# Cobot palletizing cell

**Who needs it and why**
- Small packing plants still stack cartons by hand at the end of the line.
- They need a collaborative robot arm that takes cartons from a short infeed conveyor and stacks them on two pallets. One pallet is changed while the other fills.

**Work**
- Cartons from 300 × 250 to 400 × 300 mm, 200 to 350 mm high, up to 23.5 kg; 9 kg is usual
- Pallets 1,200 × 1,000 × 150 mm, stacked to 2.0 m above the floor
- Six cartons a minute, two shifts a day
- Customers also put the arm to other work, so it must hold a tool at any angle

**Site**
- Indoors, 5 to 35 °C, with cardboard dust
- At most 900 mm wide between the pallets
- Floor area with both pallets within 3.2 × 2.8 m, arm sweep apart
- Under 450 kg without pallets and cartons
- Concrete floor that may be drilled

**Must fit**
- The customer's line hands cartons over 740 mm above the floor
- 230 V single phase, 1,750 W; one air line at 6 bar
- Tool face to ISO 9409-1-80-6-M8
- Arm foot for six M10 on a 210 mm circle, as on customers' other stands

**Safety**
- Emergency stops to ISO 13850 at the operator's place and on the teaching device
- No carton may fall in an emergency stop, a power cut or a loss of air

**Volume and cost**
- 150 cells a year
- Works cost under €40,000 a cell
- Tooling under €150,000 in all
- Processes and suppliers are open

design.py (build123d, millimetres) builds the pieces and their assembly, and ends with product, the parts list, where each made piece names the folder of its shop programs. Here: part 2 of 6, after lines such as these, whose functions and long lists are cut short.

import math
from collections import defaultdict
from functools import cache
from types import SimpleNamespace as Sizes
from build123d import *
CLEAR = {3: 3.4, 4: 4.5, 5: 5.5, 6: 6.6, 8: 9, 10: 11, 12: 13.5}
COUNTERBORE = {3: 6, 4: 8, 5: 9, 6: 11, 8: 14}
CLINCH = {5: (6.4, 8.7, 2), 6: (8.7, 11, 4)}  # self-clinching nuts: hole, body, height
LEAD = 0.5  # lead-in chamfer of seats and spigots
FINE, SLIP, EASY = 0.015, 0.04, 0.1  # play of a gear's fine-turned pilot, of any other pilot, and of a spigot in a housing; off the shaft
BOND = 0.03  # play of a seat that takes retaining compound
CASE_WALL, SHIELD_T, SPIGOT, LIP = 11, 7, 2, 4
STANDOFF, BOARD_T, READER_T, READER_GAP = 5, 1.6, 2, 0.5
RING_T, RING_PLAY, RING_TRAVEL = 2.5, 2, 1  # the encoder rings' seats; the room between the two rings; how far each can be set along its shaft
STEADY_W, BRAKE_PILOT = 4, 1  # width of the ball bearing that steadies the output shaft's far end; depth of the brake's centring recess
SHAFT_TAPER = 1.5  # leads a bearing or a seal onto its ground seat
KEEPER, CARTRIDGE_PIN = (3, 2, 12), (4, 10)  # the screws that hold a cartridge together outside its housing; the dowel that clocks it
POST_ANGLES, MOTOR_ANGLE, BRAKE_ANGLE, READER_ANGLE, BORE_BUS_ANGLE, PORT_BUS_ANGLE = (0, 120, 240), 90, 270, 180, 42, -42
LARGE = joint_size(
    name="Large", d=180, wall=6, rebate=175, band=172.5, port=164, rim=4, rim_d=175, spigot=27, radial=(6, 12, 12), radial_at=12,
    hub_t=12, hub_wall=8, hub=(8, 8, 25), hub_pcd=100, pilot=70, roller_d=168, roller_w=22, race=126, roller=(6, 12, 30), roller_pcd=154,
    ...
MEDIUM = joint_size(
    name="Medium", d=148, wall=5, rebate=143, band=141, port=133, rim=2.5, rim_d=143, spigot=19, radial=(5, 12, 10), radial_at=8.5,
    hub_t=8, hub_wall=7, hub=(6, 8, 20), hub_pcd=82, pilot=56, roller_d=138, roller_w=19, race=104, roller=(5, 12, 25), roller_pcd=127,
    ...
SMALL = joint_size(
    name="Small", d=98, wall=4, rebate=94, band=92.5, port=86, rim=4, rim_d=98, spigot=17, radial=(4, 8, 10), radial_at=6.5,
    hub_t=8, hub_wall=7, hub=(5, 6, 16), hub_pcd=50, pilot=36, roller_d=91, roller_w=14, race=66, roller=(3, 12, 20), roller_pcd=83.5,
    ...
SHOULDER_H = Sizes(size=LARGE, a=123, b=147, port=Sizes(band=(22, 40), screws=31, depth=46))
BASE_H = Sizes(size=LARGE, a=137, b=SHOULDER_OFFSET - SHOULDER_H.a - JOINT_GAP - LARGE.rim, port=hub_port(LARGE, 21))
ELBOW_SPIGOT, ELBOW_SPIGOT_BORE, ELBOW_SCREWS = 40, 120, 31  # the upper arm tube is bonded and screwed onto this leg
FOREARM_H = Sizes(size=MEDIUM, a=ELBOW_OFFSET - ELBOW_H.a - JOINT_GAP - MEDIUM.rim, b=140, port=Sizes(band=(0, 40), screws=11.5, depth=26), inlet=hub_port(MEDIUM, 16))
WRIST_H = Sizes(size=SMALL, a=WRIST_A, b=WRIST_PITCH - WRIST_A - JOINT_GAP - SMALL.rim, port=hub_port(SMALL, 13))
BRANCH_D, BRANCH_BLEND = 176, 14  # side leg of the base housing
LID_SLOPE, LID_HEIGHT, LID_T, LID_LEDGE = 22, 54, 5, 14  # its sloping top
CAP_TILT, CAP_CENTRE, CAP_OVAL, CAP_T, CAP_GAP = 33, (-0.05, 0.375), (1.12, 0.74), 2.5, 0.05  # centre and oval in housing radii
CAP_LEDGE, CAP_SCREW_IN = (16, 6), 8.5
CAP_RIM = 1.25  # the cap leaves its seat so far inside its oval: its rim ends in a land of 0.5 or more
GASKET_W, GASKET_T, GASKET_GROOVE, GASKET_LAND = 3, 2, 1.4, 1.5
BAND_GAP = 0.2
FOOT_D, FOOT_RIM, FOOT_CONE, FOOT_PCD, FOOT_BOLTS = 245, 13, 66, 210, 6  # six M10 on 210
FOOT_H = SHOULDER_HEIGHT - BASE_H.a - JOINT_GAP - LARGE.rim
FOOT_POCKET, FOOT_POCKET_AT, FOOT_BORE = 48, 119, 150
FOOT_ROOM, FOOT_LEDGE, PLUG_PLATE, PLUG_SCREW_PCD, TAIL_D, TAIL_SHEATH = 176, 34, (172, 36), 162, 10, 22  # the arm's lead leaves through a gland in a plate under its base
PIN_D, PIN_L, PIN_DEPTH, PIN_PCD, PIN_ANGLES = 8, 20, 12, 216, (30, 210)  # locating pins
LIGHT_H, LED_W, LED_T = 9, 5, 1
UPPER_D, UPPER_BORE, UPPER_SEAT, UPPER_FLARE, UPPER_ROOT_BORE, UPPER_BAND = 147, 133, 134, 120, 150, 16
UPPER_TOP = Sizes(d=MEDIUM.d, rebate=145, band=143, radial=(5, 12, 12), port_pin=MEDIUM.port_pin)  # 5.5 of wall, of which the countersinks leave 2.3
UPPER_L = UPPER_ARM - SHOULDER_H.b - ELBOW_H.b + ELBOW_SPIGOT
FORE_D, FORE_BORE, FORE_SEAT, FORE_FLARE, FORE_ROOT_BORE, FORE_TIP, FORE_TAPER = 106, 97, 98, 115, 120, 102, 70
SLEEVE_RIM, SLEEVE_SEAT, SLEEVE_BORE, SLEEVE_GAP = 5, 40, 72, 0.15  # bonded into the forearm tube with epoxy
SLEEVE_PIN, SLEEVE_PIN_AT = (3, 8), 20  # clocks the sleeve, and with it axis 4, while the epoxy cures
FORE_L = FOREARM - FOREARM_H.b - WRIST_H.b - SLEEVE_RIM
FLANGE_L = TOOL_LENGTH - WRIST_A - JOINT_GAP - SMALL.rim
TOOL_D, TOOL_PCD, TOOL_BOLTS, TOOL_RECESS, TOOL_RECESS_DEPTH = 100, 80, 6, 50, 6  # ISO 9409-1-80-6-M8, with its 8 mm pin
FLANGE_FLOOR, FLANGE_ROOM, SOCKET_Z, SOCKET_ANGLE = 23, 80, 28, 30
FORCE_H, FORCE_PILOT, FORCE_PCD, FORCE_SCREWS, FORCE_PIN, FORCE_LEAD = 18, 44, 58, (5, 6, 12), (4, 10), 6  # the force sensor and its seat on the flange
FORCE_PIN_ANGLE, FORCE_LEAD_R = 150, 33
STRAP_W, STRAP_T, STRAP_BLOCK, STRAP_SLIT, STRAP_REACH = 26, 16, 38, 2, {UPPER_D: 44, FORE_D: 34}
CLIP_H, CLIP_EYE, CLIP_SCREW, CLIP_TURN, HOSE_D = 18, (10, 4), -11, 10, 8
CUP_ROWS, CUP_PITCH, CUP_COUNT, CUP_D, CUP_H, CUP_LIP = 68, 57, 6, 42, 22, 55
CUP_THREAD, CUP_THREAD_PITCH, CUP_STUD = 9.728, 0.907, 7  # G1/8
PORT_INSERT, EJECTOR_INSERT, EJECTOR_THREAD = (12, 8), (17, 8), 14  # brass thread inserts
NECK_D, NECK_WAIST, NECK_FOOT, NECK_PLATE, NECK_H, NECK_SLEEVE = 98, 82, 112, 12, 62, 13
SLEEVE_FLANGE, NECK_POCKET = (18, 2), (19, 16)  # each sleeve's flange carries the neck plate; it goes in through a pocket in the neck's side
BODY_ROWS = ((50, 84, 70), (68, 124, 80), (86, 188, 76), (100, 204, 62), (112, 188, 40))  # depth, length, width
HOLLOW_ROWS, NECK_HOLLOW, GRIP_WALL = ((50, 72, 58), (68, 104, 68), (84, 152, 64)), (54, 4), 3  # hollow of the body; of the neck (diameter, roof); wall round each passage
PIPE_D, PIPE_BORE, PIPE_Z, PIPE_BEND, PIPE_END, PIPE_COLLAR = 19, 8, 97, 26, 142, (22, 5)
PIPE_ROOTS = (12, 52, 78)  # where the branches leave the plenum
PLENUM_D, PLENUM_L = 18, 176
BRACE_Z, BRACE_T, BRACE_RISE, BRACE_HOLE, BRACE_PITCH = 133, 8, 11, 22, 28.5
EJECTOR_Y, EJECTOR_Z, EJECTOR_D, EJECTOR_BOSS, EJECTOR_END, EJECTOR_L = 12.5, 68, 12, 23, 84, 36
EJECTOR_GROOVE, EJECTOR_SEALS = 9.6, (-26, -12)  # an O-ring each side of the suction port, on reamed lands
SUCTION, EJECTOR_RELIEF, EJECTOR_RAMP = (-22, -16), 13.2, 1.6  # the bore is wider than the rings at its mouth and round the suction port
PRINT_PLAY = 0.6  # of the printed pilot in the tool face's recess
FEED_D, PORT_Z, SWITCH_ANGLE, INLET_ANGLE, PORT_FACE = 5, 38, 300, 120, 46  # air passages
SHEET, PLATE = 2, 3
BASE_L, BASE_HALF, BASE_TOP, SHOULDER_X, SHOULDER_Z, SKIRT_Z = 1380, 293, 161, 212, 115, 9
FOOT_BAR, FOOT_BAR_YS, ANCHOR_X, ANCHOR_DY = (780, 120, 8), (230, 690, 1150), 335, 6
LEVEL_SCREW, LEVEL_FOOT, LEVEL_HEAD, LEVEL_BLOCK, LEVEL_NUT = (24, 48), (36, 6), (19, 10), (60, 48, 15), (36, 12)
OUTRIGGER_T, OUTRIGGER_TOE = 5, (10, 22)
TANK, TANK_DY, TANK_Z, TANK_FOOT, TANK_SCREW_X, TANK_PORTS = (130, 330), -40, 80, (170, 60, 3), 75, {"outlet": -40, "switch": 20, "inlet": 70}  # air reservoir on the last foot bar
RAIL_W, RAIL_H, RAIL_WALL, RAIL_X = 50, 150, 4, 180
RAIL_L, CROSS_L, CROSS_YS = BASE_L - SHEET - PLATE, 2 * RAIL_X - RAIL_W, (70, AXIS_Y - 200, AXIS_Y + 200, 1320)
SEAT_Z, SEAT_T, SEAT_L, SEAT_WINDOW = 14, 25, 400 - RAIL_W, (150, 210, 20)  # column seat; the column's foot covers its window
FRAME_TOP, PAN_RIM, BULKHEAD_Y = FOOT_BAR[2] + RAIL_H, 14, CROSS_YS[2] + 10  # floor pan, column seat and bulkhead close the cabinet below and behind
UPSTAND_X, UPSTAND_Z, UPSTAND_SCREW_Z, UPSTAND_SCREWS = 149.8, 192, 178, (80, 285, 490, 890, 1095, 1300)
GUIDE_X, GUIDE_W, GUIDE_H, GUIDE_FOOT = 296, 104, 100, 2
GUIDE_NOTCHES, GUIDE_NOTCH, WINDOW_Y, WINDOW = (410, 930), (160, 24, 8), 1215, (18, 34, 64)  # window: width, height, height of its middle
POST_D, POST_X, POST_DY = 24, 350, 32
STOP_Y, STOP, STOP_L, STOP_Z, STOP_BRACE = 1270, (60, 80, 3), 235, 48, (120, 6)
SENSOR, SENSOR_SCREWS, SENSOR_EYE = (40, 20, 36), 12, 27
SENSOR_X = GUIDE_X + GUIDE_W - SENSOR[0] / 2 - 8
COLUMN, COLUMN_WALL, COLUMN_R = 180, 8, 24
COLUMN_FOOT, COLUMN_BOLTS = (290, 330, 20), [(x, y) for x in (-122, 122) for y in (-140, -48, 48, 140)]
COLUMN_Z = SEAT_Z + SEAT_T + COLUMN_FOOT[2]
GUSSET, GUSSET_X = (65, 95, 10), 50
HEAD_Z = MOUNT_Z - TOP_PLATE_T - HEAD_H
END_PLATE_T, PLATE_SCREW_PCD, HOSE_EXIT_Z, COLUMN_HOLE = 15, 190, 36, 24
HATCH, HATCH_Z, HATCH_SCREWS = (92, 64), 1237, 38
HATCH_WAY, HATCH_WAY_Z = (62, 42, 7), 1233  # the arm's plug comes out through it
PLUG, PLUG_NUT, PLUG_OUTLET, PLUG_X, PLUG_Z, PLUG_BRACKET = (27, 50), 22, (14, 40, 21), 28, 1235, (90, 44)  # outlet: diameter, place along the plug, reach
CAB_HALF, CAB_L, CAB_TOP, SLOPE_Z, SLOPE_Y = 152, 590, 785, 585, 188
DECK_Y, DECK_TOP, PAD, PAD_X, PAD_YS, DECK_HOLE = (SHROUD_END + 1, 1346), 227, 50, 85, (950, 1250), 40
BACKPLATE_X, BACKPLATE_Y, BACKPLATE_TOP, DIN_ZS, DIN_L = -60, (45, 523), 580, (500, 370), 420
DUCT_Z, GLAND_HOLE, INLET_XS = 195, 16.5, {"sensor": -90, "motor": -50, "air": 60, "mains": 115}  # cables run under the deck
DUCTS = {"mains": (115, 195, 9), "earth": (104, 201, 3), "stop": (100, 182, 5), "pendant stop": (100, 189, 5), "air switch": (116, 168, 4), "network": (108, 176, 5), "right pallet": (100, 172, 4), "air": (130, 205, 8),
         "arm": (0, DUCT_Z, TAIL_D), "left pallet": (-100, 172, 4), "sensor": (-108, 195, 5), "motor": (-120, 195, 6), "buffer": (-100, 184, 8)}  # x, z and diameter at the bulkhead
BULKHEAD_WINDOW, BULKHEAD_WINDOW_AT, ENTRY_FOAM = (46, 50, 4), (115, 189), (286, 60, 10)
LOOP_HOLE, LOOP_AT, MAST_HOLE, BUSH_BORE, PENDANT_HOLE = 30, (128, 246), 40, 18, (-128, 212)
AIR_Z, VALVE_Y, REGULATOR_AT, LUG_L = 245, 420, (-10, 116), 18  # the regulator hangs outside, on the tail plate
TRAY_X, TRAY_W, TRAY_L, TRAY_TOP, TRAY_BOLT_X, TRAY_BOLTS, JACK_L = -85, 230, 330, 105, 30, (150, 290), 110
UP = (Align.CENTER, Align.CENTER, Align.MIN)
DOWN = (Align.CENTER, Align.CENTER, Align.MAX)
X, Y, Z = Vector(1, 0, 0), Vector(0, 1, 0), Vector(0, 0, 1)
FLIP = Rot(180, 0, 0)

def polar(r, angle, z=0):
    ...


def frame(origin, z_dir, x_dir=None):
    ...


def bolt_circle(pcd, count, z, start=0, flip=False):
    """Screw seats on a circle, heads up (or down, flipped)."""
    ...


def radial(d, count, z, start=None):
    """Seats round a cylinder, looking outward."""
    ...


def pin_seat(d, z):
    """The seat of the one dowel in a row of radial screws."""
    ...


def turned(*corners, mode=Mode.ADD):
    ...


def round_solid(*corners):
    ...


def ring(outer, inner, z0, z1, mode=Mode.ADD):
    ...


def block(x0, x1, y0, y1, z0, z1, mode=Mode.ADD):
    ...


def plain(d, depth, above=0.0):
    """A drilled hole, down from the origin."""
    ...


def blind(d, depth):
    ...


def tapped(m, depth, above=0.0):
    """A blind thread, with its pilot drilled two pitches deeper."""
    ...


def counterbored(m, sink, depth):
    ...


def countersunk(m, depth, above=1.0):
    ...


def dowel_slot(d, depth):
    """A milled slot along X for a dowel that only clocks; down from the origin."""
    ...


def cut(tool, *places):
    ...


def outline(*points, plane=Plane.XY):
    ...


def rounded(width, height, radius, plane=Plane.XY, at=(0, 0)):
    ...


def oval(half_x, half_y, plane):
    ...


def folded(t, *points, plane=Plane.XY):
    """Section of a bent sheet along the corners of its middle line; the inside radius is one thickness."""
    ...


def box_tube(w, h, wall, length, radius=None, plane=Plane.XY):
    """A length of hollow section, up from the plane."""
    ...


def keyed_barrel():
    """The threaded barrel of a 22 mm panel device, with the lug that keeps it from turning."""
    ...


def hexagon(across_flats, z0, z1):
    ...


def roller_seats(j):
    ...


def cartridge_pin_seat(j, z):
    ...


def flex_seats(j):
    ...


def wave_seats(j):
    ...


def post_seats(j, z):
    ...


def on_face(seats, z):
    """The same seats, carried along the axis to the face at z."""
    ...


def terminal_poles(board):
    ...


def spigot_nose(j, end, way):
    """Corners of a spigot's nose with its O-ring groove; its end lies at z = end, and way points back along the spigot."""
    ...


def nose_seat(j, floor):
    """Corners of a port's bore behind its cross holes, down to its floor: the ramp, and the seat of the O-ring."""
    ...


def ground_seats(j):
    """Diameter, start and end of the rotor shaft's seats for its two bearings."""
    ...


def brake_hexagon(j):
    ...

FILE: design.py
def make_rotor_shaft(j, stock=0.0, hexagon=True):  # stock: what turning leaves on the ground seats
    (front, nose, wall), (rear, _, rear_end) = [(d + 2 * stock, z0, z1) for d, z0, z1 in ground_seats(j)]
    seat, corners, track, steady, (seal, seal_w) = j.rotor_bore - BOND, j.rear[0] - 1, j.track - BOND, j.steady[1] + BOND, j.shaft_seal
    with BuildPart() as shaft:
        turned((seal, nose, 0.3), (front, nose, LEAD + stock), (front, wall), (j.front[0] + 3, wall), (j.front[0] + 3, wall + 1), (j.rotor_bore + 5, wall + 1), (j.rotor_bore + 5, j.z_stack - 2), (seat, j.z_stack - 2),
               (seat, j.z_stack + j.stack + 2, LEAD), (j.rear[0] + 3, j.z_stack + j.stack + 2), (j.rear[0] + 3, j.z_rear), (rear, j.z_rear), (rear, rear_end), (corners, j.z_brake),
               (corners, j.z_track, LEAD), (track, j.z_track), (track, j.z_end, 0.3), (steady, j.z_end, 0.3), (steady, j.z_end - STEADY_W), (j.shaft_bore, j.z_end - STEADY_W), (j.shaft_bore, nose + seal_w), (seal, nose + seal_w))
        if hexagon:
            extrude(rounded(j.stator, j.stator, 1, Plane.XY.offset(j.z_end)) - brake_hexagon(j), j.z_end - j.z_brake, dir=-Z, mode=Mode.SUBTRACT)
        cut(tapped(j.wave[0], 1.5 * j.wave[0] + 1), *on_face(wave_seats(j), nose))
    return shaft.part


def ground_tube(j):
    """Diameter, start and end of the output shaft's land for the seal, and of its seat for the steady bearing and the encoder's ring."""
    shoulder = j.z_end - STEADY_W - RING_TRAVEL
    return (j.tube_d, j.z_boss + j.boss_t + j.clamp_t, shoulder - SHAFT_TAPER), (j.steady[0] - BOND, shoulder, j.z_rings)


def make_output_shaft(j, stock=0.0):  # clamps the flexspline, shields the cables and carries the output encoder's ring
    face, nose = j.z_boss + j.boss_t, j.z_boss - 5
    (land, root, land_end), (seat, shoulder, end) = [(d + 2 * stock, z0, z1) for d, z0, z1 in ground_tube(j)]
    with BuildPart() as shaft:
        turned((j.tube_bore, nose), (j.boss_bore - FINE, nose, LEAD), (j.boss_bore - FINE, face), (j.boss + 4, face), (j.boss + 4, root), (land, root), (land, land_end), (seat, shoulder), (seat, end, 0.3 + stock), (j.tube_bore, end))
        cut(plain(CLEAR[j.flex[0]], j.clamp_t), *flex_seats(j))
    return shaft.part


def make_drive_board(board, motor=True):
    with BuildPart() as pcb:
        ring(board.d, board.hole, 0, BOARD_T)
        if board.flat < board.d / 2:
            block(-board.d, -board.flat, -board.d, board.d, 0, BOARD_T, Mode.SUBTRACT)
        cut(plain(3.2, BOARD_T), *[Pos(polar(board.posts / 2, angle, BOARD_T)) for angle in POST_ANGLES])
        cut(plain(board.pin, BOARD_T), *[Rot(0, 0, angle) * Pos(board.bus, y, BOARD_T) for angle in (BORE_BUS_ANGLE, PORT_BUS_ANGLE)[:1 + motor] for y in terminal_poles(board)])
        if motor:
            cut(plain(board.wire, BOARD_T), *[Rot(0, 0, MOTOR_ANGLE) * Pos(board.motor, k * board.pitch, BOARD_T) for k in (-1, 0, 1)])
    return pcb.part


# ================================================================ housings: the gear leg runs down Z, the side leg along X
def elbow_point(r, a, b, turn, fan, grow):
    """Where the surface line at angle turn meets the section at angle fan. Each line runs up one leg, round the mitre and out along the other; the outer ones are eased most, under the cap."""
    c = math.cos(turn)
    crown, ease = max(0.0, (-c - 0.45) / 0.55) ** 1.15 * r, r * (0.35 - 0.15 * c) - grow * c / 2
    before, after = ease + 0.75 * crown, ease + 1.35 * crown
    x, low, high = (r + grow) * c, -1, 2
    for _ in range(45):
        t = (low + high) / 2
        bend = min(max(t, 0), 1)
        px, pz = x + after * bend**2 + 2 * b * max(t - 1, 0), -x - before * (1 - bend) ** 2 + 2 * a * min(t, 0)
        low, high = (t, high) if math.atan2(pz + a, b - px) < fan else (low, t)
    return Vector(px, (r + grow) * math.sin(turn), pz)


@cache
def elbow_body(r, a, b, grow=0.0):
    """The skin of an elbow, lofted through 19 sections that fan from one end face to the other; grow moves it out or in."""
    sections = []
    for k in range(19):
        at = lambda i: elbow_point(r, a, b, math.radians(12 * i), math.radians(5 * k), grow)
        arcs = [Edge.make_spline([at(i) for i in range(i0, i1 + 1)], [(at(i + 0.01) - at(i - 0.01)) * 50 for i in (i0, i1)], parameters=list(range(i1 - i0 + 1)), scale=False) for i0, i1 in ((0, 6), (6, 24), (24, 30))]
        sections.append(Wire(arcs))
    return Solid.make_loft(sections)


LID_PLANE = Plane(origin=(0, 0, LID_HEIGHT), x_dir=(math.cos(math.radians(LID_SLOPE)), 0, math.sin(math.radians(LID_SLOPE))), z_dir=(-math.sin(math.radians(LID_SLOPE)), 0, math.cos(math.radians(LID_SLOPE))))
LID_HALF = LARGE.d / 2 / math.cos(math.radians(LID_SLOPE))


@cache
def tee_body(grow=0.0, past=0.0, top=0.0):
    """The base housing's skin: an upright barrel with a sloping top, and a blended branch to the shoulder."""
    with BuildPart(mode=Mode.PRIVATE) as body:
        with Locations((0, 0, -BASE_H.a - past)):
            Cylinder(LARGE.d / 2 + grow, 2 * BASE_H.a, align=UP, rotation=(0, 0, 180))
        Cylinder(BRANCH_D / 2 + grow, BASE_H.b + past, rotation=(0, 90, 0), align=UP)
        fillet([e for e in body.edges() if e.geom_type not in (GeomType.LINE, GeomType.CIRCLE)], BRANCH_BLEND - grow)
        split(bisect_by=LID_PLANE.offset(grow + top), keep=Keep.BOTTOM)
    return body.part


def skin(h, past=0.0):
    return tee_body(past=past) if h is BASE_H else elbow_body(h.size.d / 2, h.a + past, h.b + past)


def gear_face(h):
    return Pos(0, 0, -h.a)


def side_face(h):
    """The end of the side leg, looking out."""
    return frame((h.b, 0, 0), X, Z)


def cap_plane(h):
    r, tilt = h.size.d / 2, math.radians(CAP_TILT)
    return Plane(origin=(CAP_CENTRE[0] * r, 0, CAP_CENTRE[1] * r), x_dir=(math.cos(tilt), 0, math.sin(tilt)), z_dir=(-math.sin(tilt), 0, math.cos(tilt))).offset(-0.12 * r)


def cap_window(h):
    r = h.size.d / 2
    if h is BASE_H:
        return oval(LID_HALF - LID_LEDGE - 4, r - LID_LEDGE, LID_PLANE.offset(-2 * h.size.wall))
    return oval(CAP_OVAL[0] * r - CAP_LEDGE[0], CAP_OVAL[1] * r - CAP_LEDGE[1], cap_plane(h))


def cap_seats(h):
    """The cap's two screws, on the housing's skin and square to it."""
    if h is BASE_H:
        return [LID_PLANE.location * Pos(0, side * (h.size.d / 2 - LID_LEDGE + 4), 0) for side in (-1, 1)]
    plane, reach = cap_plane(h), CAP_OVAL[0] * h.size.d / 2 - CAP_SCREW_IN
    hits = [skin(h).find_intersection_points(Axis(plane.origin + plane.x_dir * side * reach, plane.z_dir))[-1] for side in (-1, 1)]
    return [frame(point, normal, Y) for point, normal in hits]


def collar(j, bore, depth):
    """The wall thickened inside a port, from its end face down."""
    return round_solid((bore, 9), (j.d - 1, 9), (j.d - 1, -depth - (j.d - bore) / 2), (bore, -depth))


def room(h, stock=0.0):
    """The inside of a housing; stock is the metal left on its bores for machining."""
    j = h.size
    with BuildPart(mode=Mode.PRIVATE) as inside:
        add(tee_body(-j.wall, 6) if h is BASE_H else elbow_body(j.d / 2, h.a + 6, h.b + 6, -j.wall))
        cut(collar(j, j.port - 6, h.port.depth - 2) if h.port else collar(j, ELBOW_SPIGOT_BORE, ELBOW_SPIGOT - 2), side_face(h))
        if h is FOREARM_H:
            cut(collar(j, j.port - 6, h.inlet.depth - 6), gear_face(h) * FLIP)
        else:
            end = j.mouth + 2 * j.roller[0] + 4
            seat = round_solid((j.roller_d - 4, -9), (j.d - 1, -9), (j.d - 1, end + 8), (j.neck - 2 * stock, end), (j.neck - 2 * stock, j.mouth - 2), (j.roller_d - 4, j.mouth - 2))
            cut(seat, gear_face(h))
    return inside.part


def radial_seats(j, z):
    """Heads of the radial screws, sunk in a rebate under its band."""
    return radial(j.rebate - 0.7, j.radial[1], z)


def cut_port(j, port, at):
    near, far = port.band
    cut(round_solid((0, 1), (j.port + 4, 1), (j.port, -1), *nose_seat(j, -port.depth), (0, -port.depth)), at)
    cut(round_solid((j.rebate, -near if near else 1), (j.d + 20, -near if near else 1), (j.d + 20, -far), (j.rebate, -far)), at)
    cut(countersunk(j.radial[0], (j.rebate - j.port) / 2 + 1), *[at * s for s in radial_seats(j, -port.screws)])
    cut(plain(j.port_pin[0], (j.rebate - j.port) / 2 + 1), at * pin_seat(j.rebate, -port.screws))


def make_housing(h):
    j = h.size
    with BuildPart() as housing:
        add(skin(h))
        add(room(h), mode=Mode.SUBTRACT)
        extrude(cap_window(h), j.d, mode=Mode.SUBTRACT)
        cut(plain(3, j.wall + 3, 1), *cap_seats(h))
        if h.port:
            cut_port(j, h.port, side_face(h))
        else:
            cut(round_solid((UPPER_SEAT - EASY - 4, 1), (j.d + 20, 1), (j.d + 20, -ELBOW_SPIGOT), (UPPER_SEAT - EASY, -ELBOW_SPIGOT), (UPPER_SEAT - EASY, -1)), side_face(h))
            cut(plain(j.radial[0], (UPPER_SEAT - ELBOW_SPIGOT_BORE) / 2 + 1), *[side_face(h) * s for s in radial(UPPER_SEAT, j.radial[1], -ELBOW_SCREWS)])
            cut(plain(j.port_pin[0], (UPPER_SEAT - ELBOW_SPIGOT_BORE) / 2 + 1), side_face(h) * pin_seat(UPPER_SEAT, -ELBOW_SCREWS))
        if h is FOREARM_H:
            cut_port(j, h.inlet, gear_face(h) * FLIP)
        else:
            cut(round_solid((0, -1), (j.roller_d + 3, -1), (j.roller_d, LEAD), (j.roller_d, j.mouth), (0, j.mouth)), gear_face(h))
            cut(tapped(j.roller[0], 2 * j.roller[0] + 1), *[gear_face(h) * s for s in on_face(roller_seats(j), j.mouth)])
            cut(blind(CARTRIDGE_PIN[0], CARTRIDGE_PIN[1] - j.flange + 1.5), gear_face(h) * cartridge_pin_seat(j, j.mouth))
    return housing.part


def cap_frame(h):
    return (LID_PLANE if h is BASE_H else cap_plane(h)).location


def cap_screws(h):
    """The screws' seats in the cap's own frame."""
    return [cap_frame(h).inverse() * seat * Pos(0, 0, (LID_T if h is BASE_H else CAP_T) - 0.3) for seat in cap_seats(h)]


def cap_outline(h, inset=(0, 0), draft=1):
    r, lean = h.size.d / 2, h.size.d * math.tan(math.radians(draft))
    return Solid.make_loft([oval(CAP_OVAL[0] * r - inset[0] - less, CAP_OVAL[1] * r - inset[1] - less, Plane.XY.offset(z)).outer_wire() for z, less in ((0, 0), (h.size.d, lean))])


def gasket_way(h, play=0.0):
    """The oval wall that the gasket follows, between the window and the cap's screws."""
    outer, inner = ([ledge - GASKET_LAND + 0.5 - width for ledge in CAP_LEDGE] for width in (GASKET_W + play, -play))
    return cap_outline(h, outer).cut(cap_outline(h, inner, -1))


def cap_skin(h, grow):
    return cap_frame(h).inverse() * elbow_body(h.size.d / 2, h.a, h.b, CAP_GAP + grow)


def cap_parting(h):
    """All that lies under the cap's rim: the rim's side view, drawn across the cap. The mould parts on its top."""
    seat, half_x, half_y = cap_skin(h, 0), *(size * h.size.d / 2 - CAP_RIM for size in CAP_OVAL)
    hits = [seat.find_intersection_points(Axis((polar(half_x, angle).X, polar(half_y, angle).Y, 0), Z))[-1][0] for angle in (0, *range(30, 151, 15), 180)]
    rim, reach = [Vector(p.X, p.Z) for p in hits], h.size.d
    near, far = (end + (end - before).normalized() * 4 for end, before in (rim[:2], rim[:-3:-1]))
    with BuildSketch(Plane.XZ, mode=Mode.PRIVATE) as side:
        with BuildLine():
            Spline(near, *rim, far)
            Polyline(far, (-reach, far.Y), (-reach, -reach), (reach, -reach), (reach, near.Y), near)
        make_face()
    return extrude(side.sketch, reach, both=True, mode=Mode.PRIVATE)


def make_cap(h):
    with BuildPart() as cap:
        add(cap_skin(h, CAP_T))
        add(cap_outline(h), mode=Mode.INTERSECT)
        add(cap_skin(h, 0), mode=Mode.SUBTRACT)
        add(cap_parting(h), mode=Mode.SUBTRACT)
        add(cap_skin(h, GASKET_GROOVE) & gasket_way(h, 0.1), mode=Mode.SUBTRACT)
        cut(countersunk(3, CAP_T + 1), *cap_screws(h))
    return cap.part


def make_gasket(h):  # bought tape, drawn at its free thickness
    with BuildPart() as gasket:
        if h is BASE_H:
            lid_track(GASKET_GROOVE - GASKET_T, 0)
        else:
            add(cap_skin(h, GASKET_GROOVE) & gasket_way(h))
            add(cap_skin(h, GASKET_GROOVE - GASKET_T), mode=Mode.SUBTRACT)
    return gasket.part


def lid_track(bottom, play, mode=Mode.ADD):
    outer, inner = (oval(LID_HALF - inset, LARGE.d / 2 - inset, Plane.XY.offset(bottom)) for inset in (0.5 + GASKET_LAND - play, 0.5 + GASKET_LAND + GASKET_W + play))
    extrude(outer - inner, GASKET_GROOVE - bottom, dir=Z, mode=mode)


def make_base_cap():
    r = LARGE.d / 2
    with BuildPart() as cap:
        extrude(oval(LID_HALF - 0.5, r - 0.5, Plane.XY), LID_T)
        fillet(cap.faces().sort_by(Axis.Z)[-1].edges(), LID_T - 1)
        extrude(oval(LID_HALF - 6.6, r - 6.6, Plane.XY), LID_T - CAP_T, mode=Mode.SUBTRACT)
        with Locations(*on_face(cap_screws(BASE_H), 0)):
            Cylinder(4.8, LID_T - 1, align=UP)
        lid_track(0, 0.1, Mode.SUBTRACT)
        cut(countersunk(3, LID_T + 1), *cap_screws(BASE_H))
    return cap.part


def make_band(j, width):  # 1.5 % under the size of its rebate
    with BuildPart() as band:
        ring(j.d, j.band, BAND_GAP, width - BAND_GAP)
    return band.part


# ================================================================ arm base, link tubes, tool flange
LED_WAY = frame((0, LARGE.rebate / 2, FOOT_CONE + 1.5), (0, 1, 1))


def foot_pin_seats():
    """One pin locates the arm in a hole, the other clocks it in a slot."""
    return [Rot(0, 0, angle) * Pos(PIN_PCD / 2, 0, 0) * FLIP for angle in PIN_ANGLES]


def make_arm_base():
    j, led = LARGE, FOOT_CONE + (LIGHT_H - LED_W) / 2
    with BuildPart() as base:
        turned((FOOT_ROOM, 0), (FOOT_D, 0, 1), (FOOT_D, FOOT_RIM), (j.d, FOOT_CONE), (j.rebate, FOOT_CONE), (j.rebate, FOOT_H, LEAD), (j.port, FOOT_H, 1), *nose_seat(j, FOOT_H - j.spigot - 1),
               (FOOT_BORE, FOOT_H - j.spigot - 1), (FOOT_BORE, FOOT_LEDGE), (FOOT_ROOM, FOOT_LEDGE))
        ring(j.d, j.rebate - 2 * LED_T, led, led + LED_W, Mode.SUBTRACT)
        cut(plain(3, 21, 2), LED_WAY)  # for the strip's lead
        cut(plain(FOOT_POCKET, FOOT_CONE - FOOT_RIM), *bolt_circle(2 * FOOT_POCKET_AT, FOOT_BOLTS, FOOT_CONE))
        cut(plain(CLEAR[10], FOOT_RIM), *bolt_circle(FOOT_PCD, FOOT_BOLTS, FOOT_RIM))
        cut(blind(PIN_D, PIN_DEPTH), foot_pin_seats()[0])
        cut(dowel_slot(PIN_D, PIN_DEPTH), foot_pin_seats()[1])
        cut(countersunk(j.radial[0], 7), *radial_seats(j, FOOT_H - j.radial_at))
        cut(plain(j.port_pin[0], 7), pin_seat(j.rebate, FOOT_H - j.radial_at))
        cut(tapped(4, 8.5), *plug_screw_seats(FOOT_LEDGE))
    return base.part


def plug_screw_seats(z):
    return bolt_circle(PLUG_SCREW_PCD, 2, z, flip=True)


def make_connector_plate():
    with BuildPart() as plate:
        extrude(rounded(*PLUG_PLATE, 8), PLATE)
        cut(plain(GLAND_HOLE, PLATE), Pos(0, 0, PLATE))
        cut(plain(CLEAR[4], PLATE), *plug_screw_seats(0))
    return plate.part


def make_base_connector():  # with the arm's angled plug
    (d, length), (outlet, at, reach) = PLUG, PLUG_OUTLET
    with BuildPart() as connector:
        keyed_barrel()
        turned((0, 0), (d + 3, 0), (d + 3, 3), (d - 4, 3), (d - 4, 8), (d, 8), (d, 26, 1), (d - 5, 26), (d - 5, length, 2), (0, length))
        add(passage((0, 0, at), (0, -reach, at), outlet))
    return connector.part


def make_light_ring():
    with BuildPart() as diffuser:
        ring(LARGE.d + 1, LARGE.rebate + 0.3, 0, LIGHT_H)
    return diffuser.part


def make_led_strip():
    with BuildPart() as strip:
        ring(LARGE.rebate - 0.2, LARGE.rebate - 2 * LED_T, 0.1, LED_W - 0.1)
    return strip.part


def flare(root_d, tube_d, length):
    """What a hollow arc takes off a tube's root, leaving it flared from tube_d to root_d."""
    with BuildSketch(Plane.XZ, mode=Mode.PRIVATE) as sketch:
        with BuildLine():
            TangentArc((tube_d / 2, length), (root_d / 2, 0), tangent=(0, -1))
            Polyline((root_d / 2, 0), (root_d, 0), (root_d, 1000), (tube_d / 2, 1000), (tube_d / 2, length))
        make_face()
    return sketch.sketch


def make_upper_tube():
    j, port, root = LARGE, SHOULDER_H.port, LARGE.d - 3
    end = 1 - port.depth
    with BuildPart() as tube:
        turned((UPPER_ROOT_BORE, end, LEAD), *spigot_nose(j, end, 1), (j.port - EASY, 0), (root, 0), (root, UPPER_L, LEAD), (UPPER_SEAT, UPPER_L, 1),
               (UPPER_SEAT, UPPER_L - ELBOW_SPIGOT - 1), (UPPER_BORE, UPPER_L - ELBOW_SPIGOT - 2), (UPPER_BORE, 80), (UPPER_ROOT_BORE, 20))
        revolve(flare(root, UPPER_D, UPPER_FLARE).moved(Pos(0, 0, 3)), Axis.Z, mode=Mode.SUBTRACT)
        ring(root, UPPER_TOP.rebate, UPPER_L - UPPER_BAND, UPPER_L, Mode.SUBTRACT)
        cut(plain(j.radial[0], (j.port - UPPER_ROOT_BORE) / 2 + 1), *radial(j.port, j.radial[1], -port.screws))
        cut(countersunk(UPPER_TOP.radial[0], 7), *radial_seats(UPPER_TOP, UPPER_L - ELBOW_SPIGOT + ELBOW_SCREWS))
        cut(plain(j.port_pin[0], (j.port - UPPER_ROOT_BORE) / 2 + 1), pin_seat(j.port, -port.screws))
        cut(plain(UPPER_TOP.port_pin[0], 7), pin_seat(UPPER_TOP.rebate, UPPER_L - ELBOW_SPIGOT + ELBOW_SCREWS))
    return tube.part


SLEEVE_PIN_SEAT = radial(FORE_TIP + 0.6, 1, -SLEEVE_PIN_AT, 180)[0]  # from the forearm tube's tip


def make_forearm_tube():
    j, port, root = MEDIUM, FOREARM_H.port, MEDIUM.d - 2
    end = 1 - port.depth
    with BuildPart() as tube:
        turned((FORE_ROOT_BORE, end, LEAD), *spigot_nose(j, end, 1), (j.port - EASY, 0), (root, 0), (root, FORE_L), (FORE_SEAT, FORE_L, LEAD),
               (FORE_SEAT, FORE_L - SLEEVE_SEAT - 1), (FORE_BORE, FORE_L - SLEEVE_SEAT - 2), (FORE_BORE, 85), (FORE_ROOT_BORE, 15))
        revolve(flare(root, FORE_D, FORE_FLARE).moved(Pos(0, 0, 3)), Axis.Z, mode=Mode.SUBTRACT)
        turned((FORE_TIP, FORE_L), (FORE_D, FORE_L - FORE_TAPER), (root, FORE_L - FORE_TAPER), (root, FORE_L), mode=Mode.SUBTRACT)
        cut(plain(j.radial[0], (j.port - FORE_ROOT_BORE) / 2 + 1), *radial(j.port, j.radial[1], -port.screws))
        cut(plain(j.port_pin[0], (j.port - FORE_ROOT_BORE) / 2 + 1), pin_seat(j.port, -port.screws))
        cut(plain(SLEEVE_PIN[0], 4, 2), Pos(0, 0, FORE_L) * SLEEVE_PIN_SEAT)
    return tube.part


def make_wrist_sleeve():
    j, seat, end = SMALL, FORE_SEAT - SLEEVE_GAP, SLEEVE_RIM + SMALL.spigot
    with BuildPart() as sleeve:
        turned((SLEEVE_BORE, end, LEAD), *spigot_nose(j, end, -1), (j.port - EASY, SLEEVE_RIM), (FORE_TIP - 1, SLEEVE_RIM), (FORE_TIP - 1, 0), (seat, 0), (seat, -SLEEVE_SEAT, 1),
               (FORE_SEAT - 8, -SLEEVE_SEAT), (FORE_SEAT - 8, -6), (SLEEVE_BORE, 2))
        cut(plain(j.radial[0], j.hub_wall + 1), *radial(j.port, j.radial[1], SLEEVE_RIM + j.radial_at))
        cut(plain(j.port_pin[0], j.hub_wall + 1), pin_seat(j.port, SLEEVE_RIM + j.radial_at))
        cut(plain(SLEEVE_PIN[0], SLEEVE_PIN[1]), SLEEVE_PIN_SEAT)
    return sleeve.part

TOOL_BOARD_TURN = Rot(0, 0, SOCKET_ANGLE + 60)  # the tool's lead leaves its board beside the socket


def tool_seats(z):
    return bolt_circle(TOOL_PCD, TOOL_BOLTS, z, 30, flip=True)


def force_seats(z):
    """Midway between the tool side's threads and on a smaller circle: 14 of metal to those, and 4.5 to the tool's pin hole."""
    return bolt_circle(FORCE_PCD, FORCE_SCREWS[1], z)


FORCE_PIN_AT, FORCE_LEAD_AT = Rot(0, 0, FORCE_PIN_ANGLE) * Pos(FORCE_PCD / 2, 0, 0), TOOL_BOARD_TURN * Pos(-FORCE_LEAD_R, 0, 0)  # the lead rises beside the board's flat


def make_tool_flange():  # carries the force sensor, whose tool face lies on z = 0
    j, band, tip = SMALL, WRIST_H.port.band[1], FORCE_H - SPIGOT
    with BuildPart() as flange:
        turned((0, tip), (FORCE_PILOT - SLIP, tip, LEAD), (FORCE_PILOT - SLIP, FORCE_H), (j.d, FORCE_H, LEAD), (j.d, FLANGE_L - band), (j.rebate, FLANGE_L - band), (j.rebate, FLANGE_L), (j.port, FLANGE_L, 1),
               *nose_seat(j, FLANGE_L - j.spigot - 1), (FLANGE_ROOM, FLANGE_L - j.spigot - 1), (FLANGE_ROOM, FLANGE_FLOOR), (0, FLANGE_FLOOR))
        cut(countersunk(FORCE_SCREWS[0], FLANGE_FLOOR - FORCE_H, 0.3), *force_seats(FLANGE_FLOOR - 0.2))
        cut(plain(3, FLANGE_FLOOR - tip), *[TOOL_BOARD_TURN * s for s in post_seats(j, FLANGE_FLOOR)])
        cut(dowel_slot(FORCE_PIN[0], FLANGE_FLOOR - FORCE_H), Pos(0, 0, FLANGE_FLOOR) * FORCE_PIN_AT)
        cut(plain(FORCE_LEAD, FLANGE_FLOOR - FORCE_H), Pos(0, 0, FLANGE_FLOOR) * FORCE_LEAD_AT)
        cut(countersunk(j.radial[0], 5), *radial_seats(j, FLANGE_L - j.radial_at))
        cut(plain(j.port_pin[0], 5), pin_seat(j.rebate, FLANGE_L - j.radial_at))
        cut(plain(8, (j.d - FLANGE_ROOM) / 2 + 1), radial(j.d, 1, SOCKET_Z, SOCKET_ANGLE)[0])
    return flange.part


def make_force_sensor():  # tool face on z = 0, to ISO 9409-1-80-6-M8
    floor = FORCE_H - SPIGOT - 0.5
    with BuildPart() as sensor:
        turned((0, TOOL_RECESS_DEPTH), (TOOL_RECESS, TOOL_RECESS_DEPTH), (TOOL_RECESS, 0, LEAD), (TOOL_D, 0, LEAD), (TOOL_D, TOOL_RECESS_DEPTH, LEAD), (SMALL.d, TOOL_RECESS_DEPTH), (SMALL.d, FORCE_H, LEAD),
               (FORCE_PILOT, FORCE_H, LEAD), (FORCE_PILOT, floor), (0, floor))
        cut(plain(8, 13), *tool_seats(0))
        cut(plain(PIN_D, PIN_L / 2 + 1), Pos(TOOL_PCD / 2, 0, 0) * FLIP)
        cut(plain(FORCE_SCREWS[0], 9), *force_seats(FORCE_H))
        cut(plain(FORCE_PIN[0], FORCE_PIN[1] / 2 + 1), Pos(0, 0, FORCE_H) * FORCE_PIN_AT)
    return sensor.part


def make_tool_socket():  # M8 circular connector with its plug
    with BuildPart() as socket:
        turned((0, -9), (8, -9), (8, 0), (11, 0), (11, 3), (9, 3), (9, 14, 1), (0, 14))
    return socket.part


def strap_seat(tube_d):
    return frame((tube_d / 2 + STRAP_T + 4, STRAP_BLOCK / 2 - 6, 0), Y)


def strap_inserts(tube_d):
    return {5: (8, strap_seat(tube_d) * Pos(0, 0, 6 - STRAP_BLOCK) * FLIP), 4: (6, frame((tube_d / 2 + STRAP_REACH[tube_d], CLIP_SCREW, 0), X))}


def make_insert(m, d, length):  # brass, heat-set
    with BuildPart() as insert:
        ring(d, m, -length, 0)
    return insert.part


def make_strap(tube_d):
    r, end, slit = tube_d / 2, tube_d / 2 + STRAP_REACH[tube_d], STRAP_BLOCK / 2 - 12
    with BuildPart() as strap:
        ring(tube_d + 2 * STRAP_T, tube_d, -STRAP_W / 2, STRAP_W / 2)
        fillet(strap.edges().filter_by(GeomType.CIRCLE).group_by(SortBy.RADIUS)[-1], STRAP_W / 2 - 2)
        block(r + 3, end, -STRAP_BLOCK / 2, STRAP_BLOCK / 2, 3 - STRAP_W / 2, STRAP_W / 2 - 3)
        block(r - 3, end, slit - STRAP_SLIT, slit, -STRAP_W, STRAP_W, Mode.SUBTRACT)
        cut(counterbored(5, 6, STRAP_BLOCK), strap_seat(tube_d) * Pos(0, 0, 6))
        for m, (length, seat) in strap_inserts(tube_d).items():
            cut(plain(m + 1, length + 1), seat)
    return strap.part


def make_hose_clip():  # stands on the strap's block, along X; the tube runs along Z
    with BuildPart() as clip:
        extrude(rounded(CLIP_H, STRAP_BLOCK, 3, at=(CLIP_H / 2, 0)), STRAP_W / 2 - 3, both=True)
        cut(plain(HOSE_D + 2, STRAP_W), Pos(*CLIP_EYE, STRAP_W / 2))
        block(CLIP_EYE[0], CLIP_H, CLIP_EYE[1] - 3, CLIP_EYE[1] + 3, -STRAP_W, STRAP_W, Mode.SUBTRACT)  # the tube snaps in here
        cut(counterbored(4, CLIP_H - 5, CLIP_H), frame((CLIP_H, CLIP_SCREW, 0), X))
    return clip.part


# ================================================================ gripper: tool face on z = 0
CUPS = [Vector((k - (CUP_COUNT - 1) / 2) * CUP_PITCH, side * CUP_ROWS, -PIPE_END) for k in range(CUP_COUNT) for side in (-1, 1)]
EJECTORS = [frame((end * EJECTOR_END, side * EJECTOR_Y, -EJECTOR_Z), X * end, Z) for end in (-1, 1) for side in (-1, 1)]
SWITCH_AT, INLET_AT = (radial(2 * PORT_FACE, 1, -PORT_Z, angle)[0] for angle in (SWITCH_ANGLE, INLET_ANGLE))
END_CUPS = CUPS[:2] + CUPS[-2:]  # they overhang a short carton, and shut themselves
PIPE_PORTS = [Pos(cup) * FLIP for cup in CUPS] + [SWITCH_AT, INLET_AT]


def branch(cup, d, inset=0.0):
    """A pipe from the plenum, out and down to one cup."""
    root = Vector(math.copysign(PIPE_ROOTS[int(abs(cup.X) / CUP_PITCH)], cup.X), 0, -PIPE_Z)
    knee = Vector(cup.X, cup.Y, -PIPE_Z)
    way = (knee - root).normalized()
    start = root + way * inset
    path = Wire([Edge.make_line(start, knee - way * PIPE_BEND), Edge.make_tangent_arc(knee - way * PIPE_BEND, way, knee - Z * PIPE_BEND), Edge.make_line(knee - Z * PIPE_BEND, cup)])
    return Solid.sweep(Face(Wire.make_circle(d / 2, Plane(start, z_dir=way, x_dir=-Z))), path)


def passage(start, end, d):
    return Solid.make_cylinder(d / 2, (Vector(end) - Vector(start)).length, Plane(start, z_dir=Vector(end) - Vector(start)))


def outward(seat):
    return Vector(seat.position.X, seat.position.Y, 0).normalized()


def ejector_bore():
    (insert, depth), (far, near) = EJECTOR_INSERT, SUCTION
    return round_solid((0, 20), (19, 20), (19, 0), (insert, 0), (insert, -depth), (EJECTOR_RELIEF, -depth), (EJECTOR_D, -depth - EJECTOR_RAMP), (EJECTOR_D, near + EJECTOR_RAMP), (EJECTOR_RELIEF, near),
                       (EJECTOR_RELIEF, far), (EJECTOR_D, far - EJECTOR_RAMP), (EJECTOR_D, -EJECTOR_L), (0, -EJECTOR_L))


def air_ways():
    """Start, end and bore of each straight passage in the manifold."""
    nose, inlet, sensor = EJECTOR_END - EJECTOR_L, polar(PORT_FACE - CUP_STUD, INLET_ANGLE, -PORT_Z), polar(PORT_FACE - CUP_STUD, SWITCH_ANGLE, -PORT_Z)
    ways = [(inlet, polar(-3, INLET_ANGLE, -PORT_Z), FEED_D), ((0, 0, 4 - PORT_Z), (0, 0, -EJECTOR_Z - 4), FEED_D + 1), ((-nose - 6, 0, -EJECTOR_Z), (nose + 6, 0, -EJECTOR_Z), FEED_D)]  # compressed air
    ways += [((end * (nose + 3), -EJECTOR_Y, -EJECTOR_Z), (end * (nose + 3), EJECTOR_Y, -EJECTOR_Z), FEED_D - 1) for end in (-1, 1)]
    ways += [((end * (nose + 17), side * EJECTOR_Y, -EJECTOR_Z), (end * (nose + 17), side * 3, -PIPE_Z), FEED_D) for end in (-1, 1) for side in (-1, 1)]  # suction
    ways += [(sensor, polar(20, SWITCH_ANGLE, -PORT_Z), FEED_D), (polar(24, SWITCH_ANGLE, 1 - PORT_Z), (0, -3, -PIPE_Z), FEED_D - 1)]
    return [(Vector(start), Vector(end), d) for start, end, d in ways]


def manifold_hollow():
    """The room inside neck and body, less a wall round every bore and passage. It is open through the pilot, where powder and sealer run out."""
    d, roof = NECK_HOLLOW
    with BuildPart(mode=Mode.PRIVATE) as hollow:
        loft([rounded(length, width, width / 2 - 4, Plane.XY.offset(-depth)) for depth, length, width in HOLLOW_ROWS], ruled=True)
        cut(plain(COUNTERBORE[8] + 2 * GRIP_WALL, PIPE_END), *tool_seats(-PIPE_END))
        turned((0, -roof), (d, -roof, roof), (d, -HOLLOW_ROWS[1][0]), (0, -HOLLOW_ROWS[1][0]))
        cut(plain(EJECTOR_BOSS, EJECTOR_L + 2 * GRIP_WALL), *EJECTORS)
        for start, end, bore in air_ways():
            past = (end - start).normalized() * GRIP_WALL
            add(passage(start - past, end + past, bore + 2 * GRIP_WALL), mode=Mode.SUBTRACT)
    return hollow.part


def make_manifold():  # sealed after printing; the ejectors' bores and the pin hole are reamed
    span, pilot = CUPS[-1].X + 4, (TOOL_RECESS - PRINT_PLAY) / 2
    with BuildPart() as manifold:
        loft([rounded(length, width, width / 2 - 4, Plane.XY.offset(-depth)) for depth, length, width in BODY_ROWS])
        with BuildSketch(Plane.XZ):  # neck, with the pilot for the tool face's recess
            with BuildLine():
                Polyline((NECK_FOOT / 2 - 28, -NECK_H - 22), (0, -NECK_H - 22), (0, 4), (pilot - 0.7, 4), (pilot, 3), (pilot, 0), (NECK_D / 2, 0), (NECK_D / 2, -NECK_PLATE))
                ThreePointArc((NECK_D / 2, -NECK_PLATE), (NECK_WAIST / 2, -NECK_H / 2 - 2), (NECK_FOOT / 2, -NECK_H))
                Line((NECK_FOOT / 2, -NECK_H), (NECK_FOOT / 2 - 28, -NECK_H - 22))
            make_face()
        revolve(axis=Axis.Z)
        with Locations(*EJECTORS):
            Cylinder(EJECTOR_BOSS / 2, EJECTOR_L - 4, align=DOWN)
        with Locations(SWITCH_AT, INLET_AT):
            Cylinder(10, 12, align=DOWN)
        with BuildPart():  # arched, perforated brace between the branches
            with BuildSketch(Plane.XZ):
                with BuildLine():
                    for z in (-BRACE_Z, BRACE_T - BRACE_Z):
                        ThreePointArc((-span, z), (0, z + BRACE_RISE), (span, z))
                    for x in (-span, span):
                        Line((x, -BRACE_Z), (x, BRACE_T - BRACE_Z))
                make_face()
            extrude(amount=CUP_ROWS - 2, both=True)
            cut(plain(BRACE_HOLE, 40), *[Pos(i * BRACE_PITCH, k * BRACE_PITCH * 1.3, -BODY_ROWS[-1][0]) for i in (-4, -3, -2, 2, 3, 4) for k in (-1, 0, 1)], Pos(0, 0, -BODY_ROWS[-1][0]))
        add([branch(cup, PIPE_D, 24) for cup in CUPS])
        with Locations(*CUPS):
            Cylinder(PIPE_COLLAR[0] / 2, PIPE_COLLAR[1], align=UP)
        add([branch(cup, PIPE_BORE, 4) for cup in CUPS], mode=Mode.SUBTRACT)
        add(passage((-PLENUM_L / 2, 0, -PIPE_Z), (PLENUM_L / 2, 0, -PIPE_Z), PLENUM_D), mode=Mode.SUBTRACT)
        cut(plain(PORT_INSERT[0], PORT_INSERT[1] + 0.5), *PIPE_PORTS)
        cut(plain(TOOL_RECESS - 10, NECK_PLATE + 20), Pos(0, 0, 4))
        cut(plain(COUNTERBORE[8], PIPE_END - NECK_PLATE), *tool_seats(-PIPE_END))
        cut(plain(NECK_SLEEVE, NECK_PLATE), *tool_seats(-NECK_PLATE))
        for seat in tool_seats(-NECK_PLATE):
            pocket = Plane(seat.position, x_dir=outward(seat), z_dir=-Z)
            extrude(rounded(2 * NECK_POCKET[0], NECK_POCKET[0], SLEEVE_FLANGE[0] / 2, pocket, (NECK_POCKET[0] / 2, 0)), NECK_POCKET[1], mode=Mode.SUBTRACT)
        cut(plain(PIN_D + EASY, PIN_L / 2 + 0.5), Pos(TOOL_PCD / 2, 0, 0))
        cut(ejector_bore(), *EJECTORS)
        for way in air_ways():
            add(passage(*way), mode=Mode.SUBTRACT)
        add(manifold_hollow(), mode=Mode.SUBTRACT)
    return manifold.part


def make_neck_sleeve():  # takes the screw's preload off the nylon, and the gripper hangs on its flange
    with BuildPart() as sleeve:
        ring(NECK_SLEEVE - 0.1, 8.4, -NECK_PLATE, 0)
        ring(SLEEVE_FLANGE[0], 8.4, 0, SLEEVE_FLANGE[1])
    return sleeve.part


def make_cup(valve):  # drawn pressed onto the carton
    with BuildPart() as cup:
        hexagon(21, -5, 0)
        cut(plain(5, 5), Pos())
        turned((5, CUP_STUD), (CUP_THREAD, CUP_STUD, 0.5), (CUP_THREAD, 0), (20, 0), (20, -6), (28, -8), (CUP_D, -13), (CUP_D, -14), (27, -18), (CUP_LIP, 1 - CUP_H), (CUP_LIP, -CUP_H), (CUP_LIP - 4, -CUP_H),
               (22, -18), (CUP_D - 5, -13.5), (20, -8), (5, -7))
        if valve:  # its seat; the ball is left out
            ring(6, 3, 2, 4)
    return cup.part


def make_ejector_seal():
    with BuildPart() as seal:
        Torus((EJECTOR_GROOVE + 1.5) / 2, 0.75)
    return seal.part


def make_ejector():  # cartridge with its silencer
    d = EJECTOR_D - 0.4
    with BuildPart() as ejector:
        turned((2, 6 - EJECTOR_L), (d, 6 - EJECTOR_L, 0.6), (d, SUCTION[0]), (8, SUCTION[0]), (8, SUCTION[1]), (d, SUCTION[1]), (d, -7), (EJECTOR_THREAD, -7), (EJECTOR_THREAD, 0), (18, 0), (18, 8, 1), (9, 8), (4, -18))
        for z in EJECTOR_SEALS:
            ring(EJECTOR_D, EJECTOR_GROOVE, z - 1.05, z + 1.05, Mode.SUBTRACT)
        add(passage((-5, 0, -19), (5, 0, -19), 3), mode=Mode.SUBTRACT)
    return ejector.part


def make_vacuum_switch():  # with its angled M8 plug
    with BuildPart() as switch:
        turned((0, -CUP_STUD), (CUP_THREAD, -CUP_STUD, 0.5), (CUP_THREAD, 0), (16, 0), (16, 12, 1), (10, 12), (10, 24, 1), (0, 24))
        add(passage((0, 0, 18), (17, -12, 18), 9))
    return switch.part


def make_air_elbow():  # push-in, G1/8 to an 8 mm tube
    with BuildPart() as fitting:
        turned((0, -CUP_STUD), (CUP_THREAD, -CUP_STUD, 0.5), (CUP_THREAD, 0), (14, 0), (14, 6), (12, 6), (12, 26, 1), (0, 26))
        add(passage((-6, 0, 18), (22, 0, 18), 14))
        add([passage((0, 0, -CUP_STUD), (0, 0, 19), FEED_D), passage((-3, 0, 18), (22, 0, 18), HOSE_D)], mode=Mode.SUBTRACT)
    return fitting.part


# ================================================================ station: base
ACROSS = Plane(origin=(0, 0, 0), x_dir=X, z_dir=-Y)  # sketches in x and z
ALONG = Plane(origin=(0, 0, 0), x_dir=Y, z_dir=X)  # sketches in y and z
BASE_SECTION = ((-BASE_HALF, SKIRT_Z), (BASE_HALF, SKIRT_Z), (BASE_HALF, SHOULDER_Z), (SHOULDER_X, BASE_TOP), (-SHOULDER_X, BASE_TOP), (-BASE_HALF, SHOULDER_Z))


def make_foot_bar():
    with BuildPart() as bar:
        extrude(rounded(*FOOT_BAR[:2], 6), FOOT_BAR[2])
        cut(plain(LEVEL_FOOT[0] + 2, FOOT_BAR[2]), *[Pos(side * ANCHOR_X, ANCHOR_DY, FOOT_BAR[2]) for side in (-1, 1)])
        cut(plain(6, FOOT_BAR[2]), *tank_screws(FOOT_BAR[2]))
    return bar.part


def make_level_block():
    with BuildPart() as pad:
        extrude(rounded(*LEVEL_BLOCK[:2], 6), LEVEL_BLOCK[2])
        cut(plain(LEVEL_SCREW[0], LEVEL_BLOCK[2]), Pos(0, 0, LEVEL_BLOCK[2]))
    return pad.part


def make_level_screw():  # hollow, for an M12 floor anchor
    (m, top), (foot, sole), (flats, head) = LEVEL_SCREW, LEVEL_FOOT, LEVEL_HEAD
    with BuildPart() as screw:
        turned((0, 0), (foot, 0, LEAD), (foot, sole, LEAD), (m, sole), (m, top, 1), (0, top))
        hexagon(flats, top, top + head)
        cut(plain(CLEAR[12], top + head), Pos(0, 0, top + head))
    return screw.part


def make_outrigger():  # flat: x is the station's x, y its z
    root, tip, low, top = RAIL_X + RAIL_W / 2, BASE_HALF - PLATE - 1, FOOT_BAR[2], FRAME_TOP - 2 * RAIL_WALL
    with BuildPart() as rib:
        extrude(outline((root, low), (tip, low), (tip, low + OUTRIGGER_TOE[1]), (root + OUTRIGGER_TOE[0], top), (root, top)), OUTRIGGER_T / 2, both=True)
    return rib.part


def tank_screws(z):
    return [Pos(side * TANK_SCREW_X, 0, z) for side in (-1, 1)]


def tank_port(use):
    return Pos(0, TANK_PORTS[use], TANK_Z + TANK[0] / 2 + 3)


def make_tank():  # about the middle of its foot bar
    (d, length), top = TANK, FOOT_BAR[2] + TANK_FOOT[2]
    with BuildPart() as tank:
        with Locations((0, TANK_DY, TANK_Z)):
            Cylinder(d / 2, length, rotation=(90, 0, 0))
        fillet(tank.edges().filter_by(GeomType.CIRCLE), 0.3 * d)
        extrude(rounded(*TANK_FOOT[:2], 5, Plane.XY.offset(FOOT_BAR[2])), TANK_FOOT[2])
        block(-30, 30, -TANK_FOOT[1] / 2, TANK_FOOT[1] / 2, top, TANK_Z - d / 2 + 9)
        with Locations(*map(tank_port, TANK_PORTS)):
            Cylinder(10, 10, align=DOWN)
        cut(plain(CUP_THREAD, CUP_STUD + 2), *map(tank_port, TANK_PORTS))
        cut(plain(CLEAR[6], TANK_FOOT[2]), *tank_screws(top))
    return tank.part


def make_rail():
    with BuildPart() as rail:
        box_tube(RAIL_W, RAIL_H, RAIL_WALL, RAIL_L)
    return rail.part


def make_cross_member():
    with BuildPart() as member:
        box_tube(RAIL_W, RAIL_H, RAIL_WALL, CROSS_L)
        cut(plain(4, RAIL_WALL), *[frame((0, RAIL_H / 2, CROSS_L / 2 + x), Y) for x in (BACKPLATE_X + 28, -BACKPLATE_X - 28)])
    return member.part


def make_column_seat():
    with BuildPart() as seat:
        extrude(rounded(CROSS_L, SEAT_L, 10), SEAT_T)
        extrude(rounded(*SEAT_WINDOW), SEAT_T, mode=Mode.SUBTRACT)
        cut(plain(12, SEAT_T), *[Pos(x, y, SEAT_T) for x, y in COLUMN_BOLTS])
    return seat.part


def upstand_seats():
    return [frame((UPSTAND_X, y - BASE_L / 2, UPSTAND_SCREW_Z), X) for y in UPSTAND_SCREWS]


def make_shoulder_cover():  # the right one, about the middle of its length
    t = PLATE
    line = ((UPSTAND_X - t / 2, UPSTAND_Z), (UPSTAND_X - t / 2, BASE_TOP - t / 2), (SHOULDER_X - 0.4, BASE_TOP - t / 2), (BASE_HALF - t / 2, SHOULDER_Z - 0.9), (BASE_HALF - t / 2, SKIRT_Z))
    with BuildPart() as cover:
        extrude(folded(t, *line, plane=ACROSS), BASE_L / 2 - t, both=True)
        cut(plain(CLINCH[5][0], t), *upstand_seats())
    return cover.part


def make_tail_plate():
    with BuildPart() as plate:
        extrude(outline(*BASE_SECTION), PLATE)
        cut(plain(CLINCH[5][0], PLATE), *air_screws(Pos(*REGULATOR_AT, PLATE)))
    return plate.part


def backplate_feet(z):
    return [Pos(side * (BACKPLATE_X + 28), y, z) for side in (-1, 1) for y in CROSS_YS[:2]]


def make_floor_pan():  # lies on the first two cross members, with its rims against the upstands
    x, z = UPSTAND_X - PLATE - SHEET / 2 - EASY, FRAME_TOP + SHEET / 2
    with BuildPart() as pan:
        extrude(folded(SHEET, (-x, FRAME_TOP + PAN_RIM), (-x, z), (x, z), (x, FRAME_TOP + PAN_RIM), plane=ACROSS.offset(-SHEET - LEAD)), CROSS_YS[1] + RAIL_W / 2 - SHEET - LEAD, dir=Y)
        cut(plain(CLEAR[4], SHEET), *backplate_feet(FRAME_TOP + SHEET))
    return pan.part


def make_bulkhead():  # flat: x is the station's x, y its z
    low, high, top = UPSTAND_X - PLATE - LEAD, CAB_HALF - SHEET - LEAD, DECK_TOP - SHEET - LEAD
    right = [(low, FRAME_TOP), (low, UPSTAND_Z + 1), (high, UPSTAND_Z + 1), (high, top - SHEET), (high - SHEET, top)]
    with BuildPart() as wall:
        extrude(outline(*right, *[(-x, z) for x, z in right[::-1]]), SHEET)
        for side in (-1, 1):
            extrude(rounded(*BULKHEAD_WINDOW, at=(side * BULKHEAD_WINDOW_AT[0], BULKHEAD_WINDOW_AT[1])), SHEET, mode=Mode.SUBTRACT)
        cut(plain(MAST_HOLE, SHEET), Pos(0, DUCT_Z, SHEET))
    return wall.part


def make_entry_foam():  # covers the bulkhead's windows and closes round each cable
    with BuildPart() as foam:
        extrude(rounded(*ENTRY_FOAM[:2], 2, at=(0, BULKHEAD_WINDOW_AT[1] + 1)), -ENTRY_FOAM[2])
        for x, z, d in DUCTS.values():
            cut(plain(d, ENTRY_FOAM[2]), Pos(x, z))
    return foam.part


def make_tail_cover():  # closes the base's top behind the deck
    half = UPSTAND_X - PLATE - LEAD
    with BuildPart() as cover:
        block(-half, half, CROSS_YS[3], BASE_L - PLATE, 0, PLATE)
    return cover.part


def make_guide_post():
    with BuildPart() as post:
        Cylinder(POST_D / 2, GUIDE_H - PLATE - FOOT_BAR[2], align=DOWN)
        cut(tapped(8, 15), Pos())
    return post.part


def make_guide(side):
    t, outer = PLATE, GUIDE_X + GUIDE_W
    line = ((GUIDE_X + t / 2, FOOT_BAR[2] + 1), (GUIDE_X + t / 2, GUIDE_H - t / 2), (outer - t / 2, GUIDE_H - t / 2), (outer - t / 2, GUIDE_FOOT))
    with BuildPart() as guide:
        extrude(folded(t, *line, plane=ACROSS.offset(-t)), BASE_L - 2 * t, dir=Y)
        for y in GUIDE_NOTCHES:
            extrude(rounded(GUIDE_NOTCH[0], 2 * GUIDE_NOTCH[1], GUIDE_NOTCH[2], ALONG.offset(outer - t), (y, 0)), t, mode=Mode.SUBTRACT)
        extrude(rounded(*WINDOW[:2], 3, ALONG.offset(outer - t), (WINDOW_Y, WINDOW[2])), t, mode=Mode.SUBTRACT)
        cut(plain(CLEAR[8], t), *[Pos(POST_X, y - POST_DY, GUIDE_H) for y in FOOT_BAR_YS[::2]])
        if side < 0:
            mirror(about=Plane.YZ, mode=Mode.REPLACE)
    return guide.part


def make_guide_rib():  # flat: x is the station's x, y its z
    inner, outer, low, top = GUIDE_X + PLATE, GUIDE_X + GUIDE_W - PLATE, FOOT_BAR[2] + 2, GUIDE_H - PLATE
    with BuildPart() as rib:
        extrude(outline((inner, low), (outer, low), (outer, top - 5), (outer - 5, top), (inner + 5, top), (inner, top - 5)), PLATE / 2, both=True)
        cut(plain(CLEAR[4], PLATE), *[Pos(SENSOR_X + k * SENSOR_SCREWS, WINDOW[2], PLATE / 2) for k in (-1, 1)])
    return rib.part


def make_guide_cap():
    with BuildPart() as cap:
        extrude(rounded(GUIDE_W, GUIDE_H - GUIDE_FOOT, 4), PLATE)
    return cap.part


def make_pallet_stop():  # along Z, mitred at its free end
    with BuildPart() as stop:
        box_tube(*STOP, STOP_L + STOP[0] / 2)
        split(bisect_by=Plane((0, 0, STOP_L), z_dir=(1, 0, 1)), keep=Keep.BOTTOM)
    return stop.part


def make_stop_cap():
    with BuildPart() as cap:
        extrude(rounded(STOP[0] * math.sqrt(2) - 2, STOP[1], 5), PLATE)
    return cap.part


def make_stop_brace():  # behind the stop's root
    with BuildPart() as brace:
        block(0, STOP_BRACE[0], -STOP[1] / 2, STOP[1] / 2, 0, STOP_BRACE[1])
    return brace.part


def make_sensor():  # screwed on by the face at z = 0; looks along X
    with BuildPart() as sensor:
        extrude(rounded(*SENSOR[:2], 3), -SENSOR[2])
        add(passage((0, 0, -SENSOR_EYE), (SENSOR[0] / 2 + 2, 0, -SENSOR_EYE), 12))
        cut(plain(4, 10), Pos(-SENSOR_SCREWS, 0, 0), Pos(SENSOR_SCREWS, 0, 0))
    return sensor.part


def make_jack_screw():  # ISO 4017 M12
    with BuildPart() as screw:
        turned((0, -JACK_L), (12, -JACK_L, 0.6), (12, 0), (0, 0))
        hexagon(18, 0, 7.5)
    return screw.part


# ================================================================ station: column
def make_column_foot():
    with BuildPart() as foot:
        extrude(rounded(*COLUMN_FOOT[:2], 10), COLUMN_FOOT[2])
        cut(plain(CLEAR[12], COLUMN_FOOT[2]), *[Pos(x, y, COLUMN_FOOT[2]) for x, y in COLUMN_BOLTS])
    return foot.part


def hatch_way():
    return rounded(*HATCH_WAY, ALONG.offset(COLUMN / 2), (0, HATCH_WAY_Z - COLUMN_Z))


def make_column():
    hatch = frame((COLUMN / 2, 0, HATCH_Z - COLUMN_Z), X, Y)
    with BuildPart() as column:
        box_tube(COLUMN, COLUMN, COLUMN_WALL, HEAD_Z - COLUMN_Z, COLUMN_R)
        extrude(hatch_way(), -COLUMN_WALL, mode=Mode.SUBTRACT)
        cut(plain(COLUMN_HOLE, COLUMN_WALL), *[frame((0, side * COLUMN / 2, DUCT_Z - COLUMN_Z), Y * side) for side in (-1, 1)])
        cut(plain(4, COLUMN_WALL), hatch * Pos(HATCH_SCREWS, 0, 0), hatch * Pos(-HATCH_SCREWS, 0, 0))
    return column.part


def make_gusset():
    with BuildPart() as gusset:
        extrude(outline((12, 0), (GUSSET[0], 0), (GUSSET[0], 12), (12, GUSSET[1]), (0, GUSSET[1]), (0, 12)), GUSSET[2] / 2, both=True)
    return gusset.part
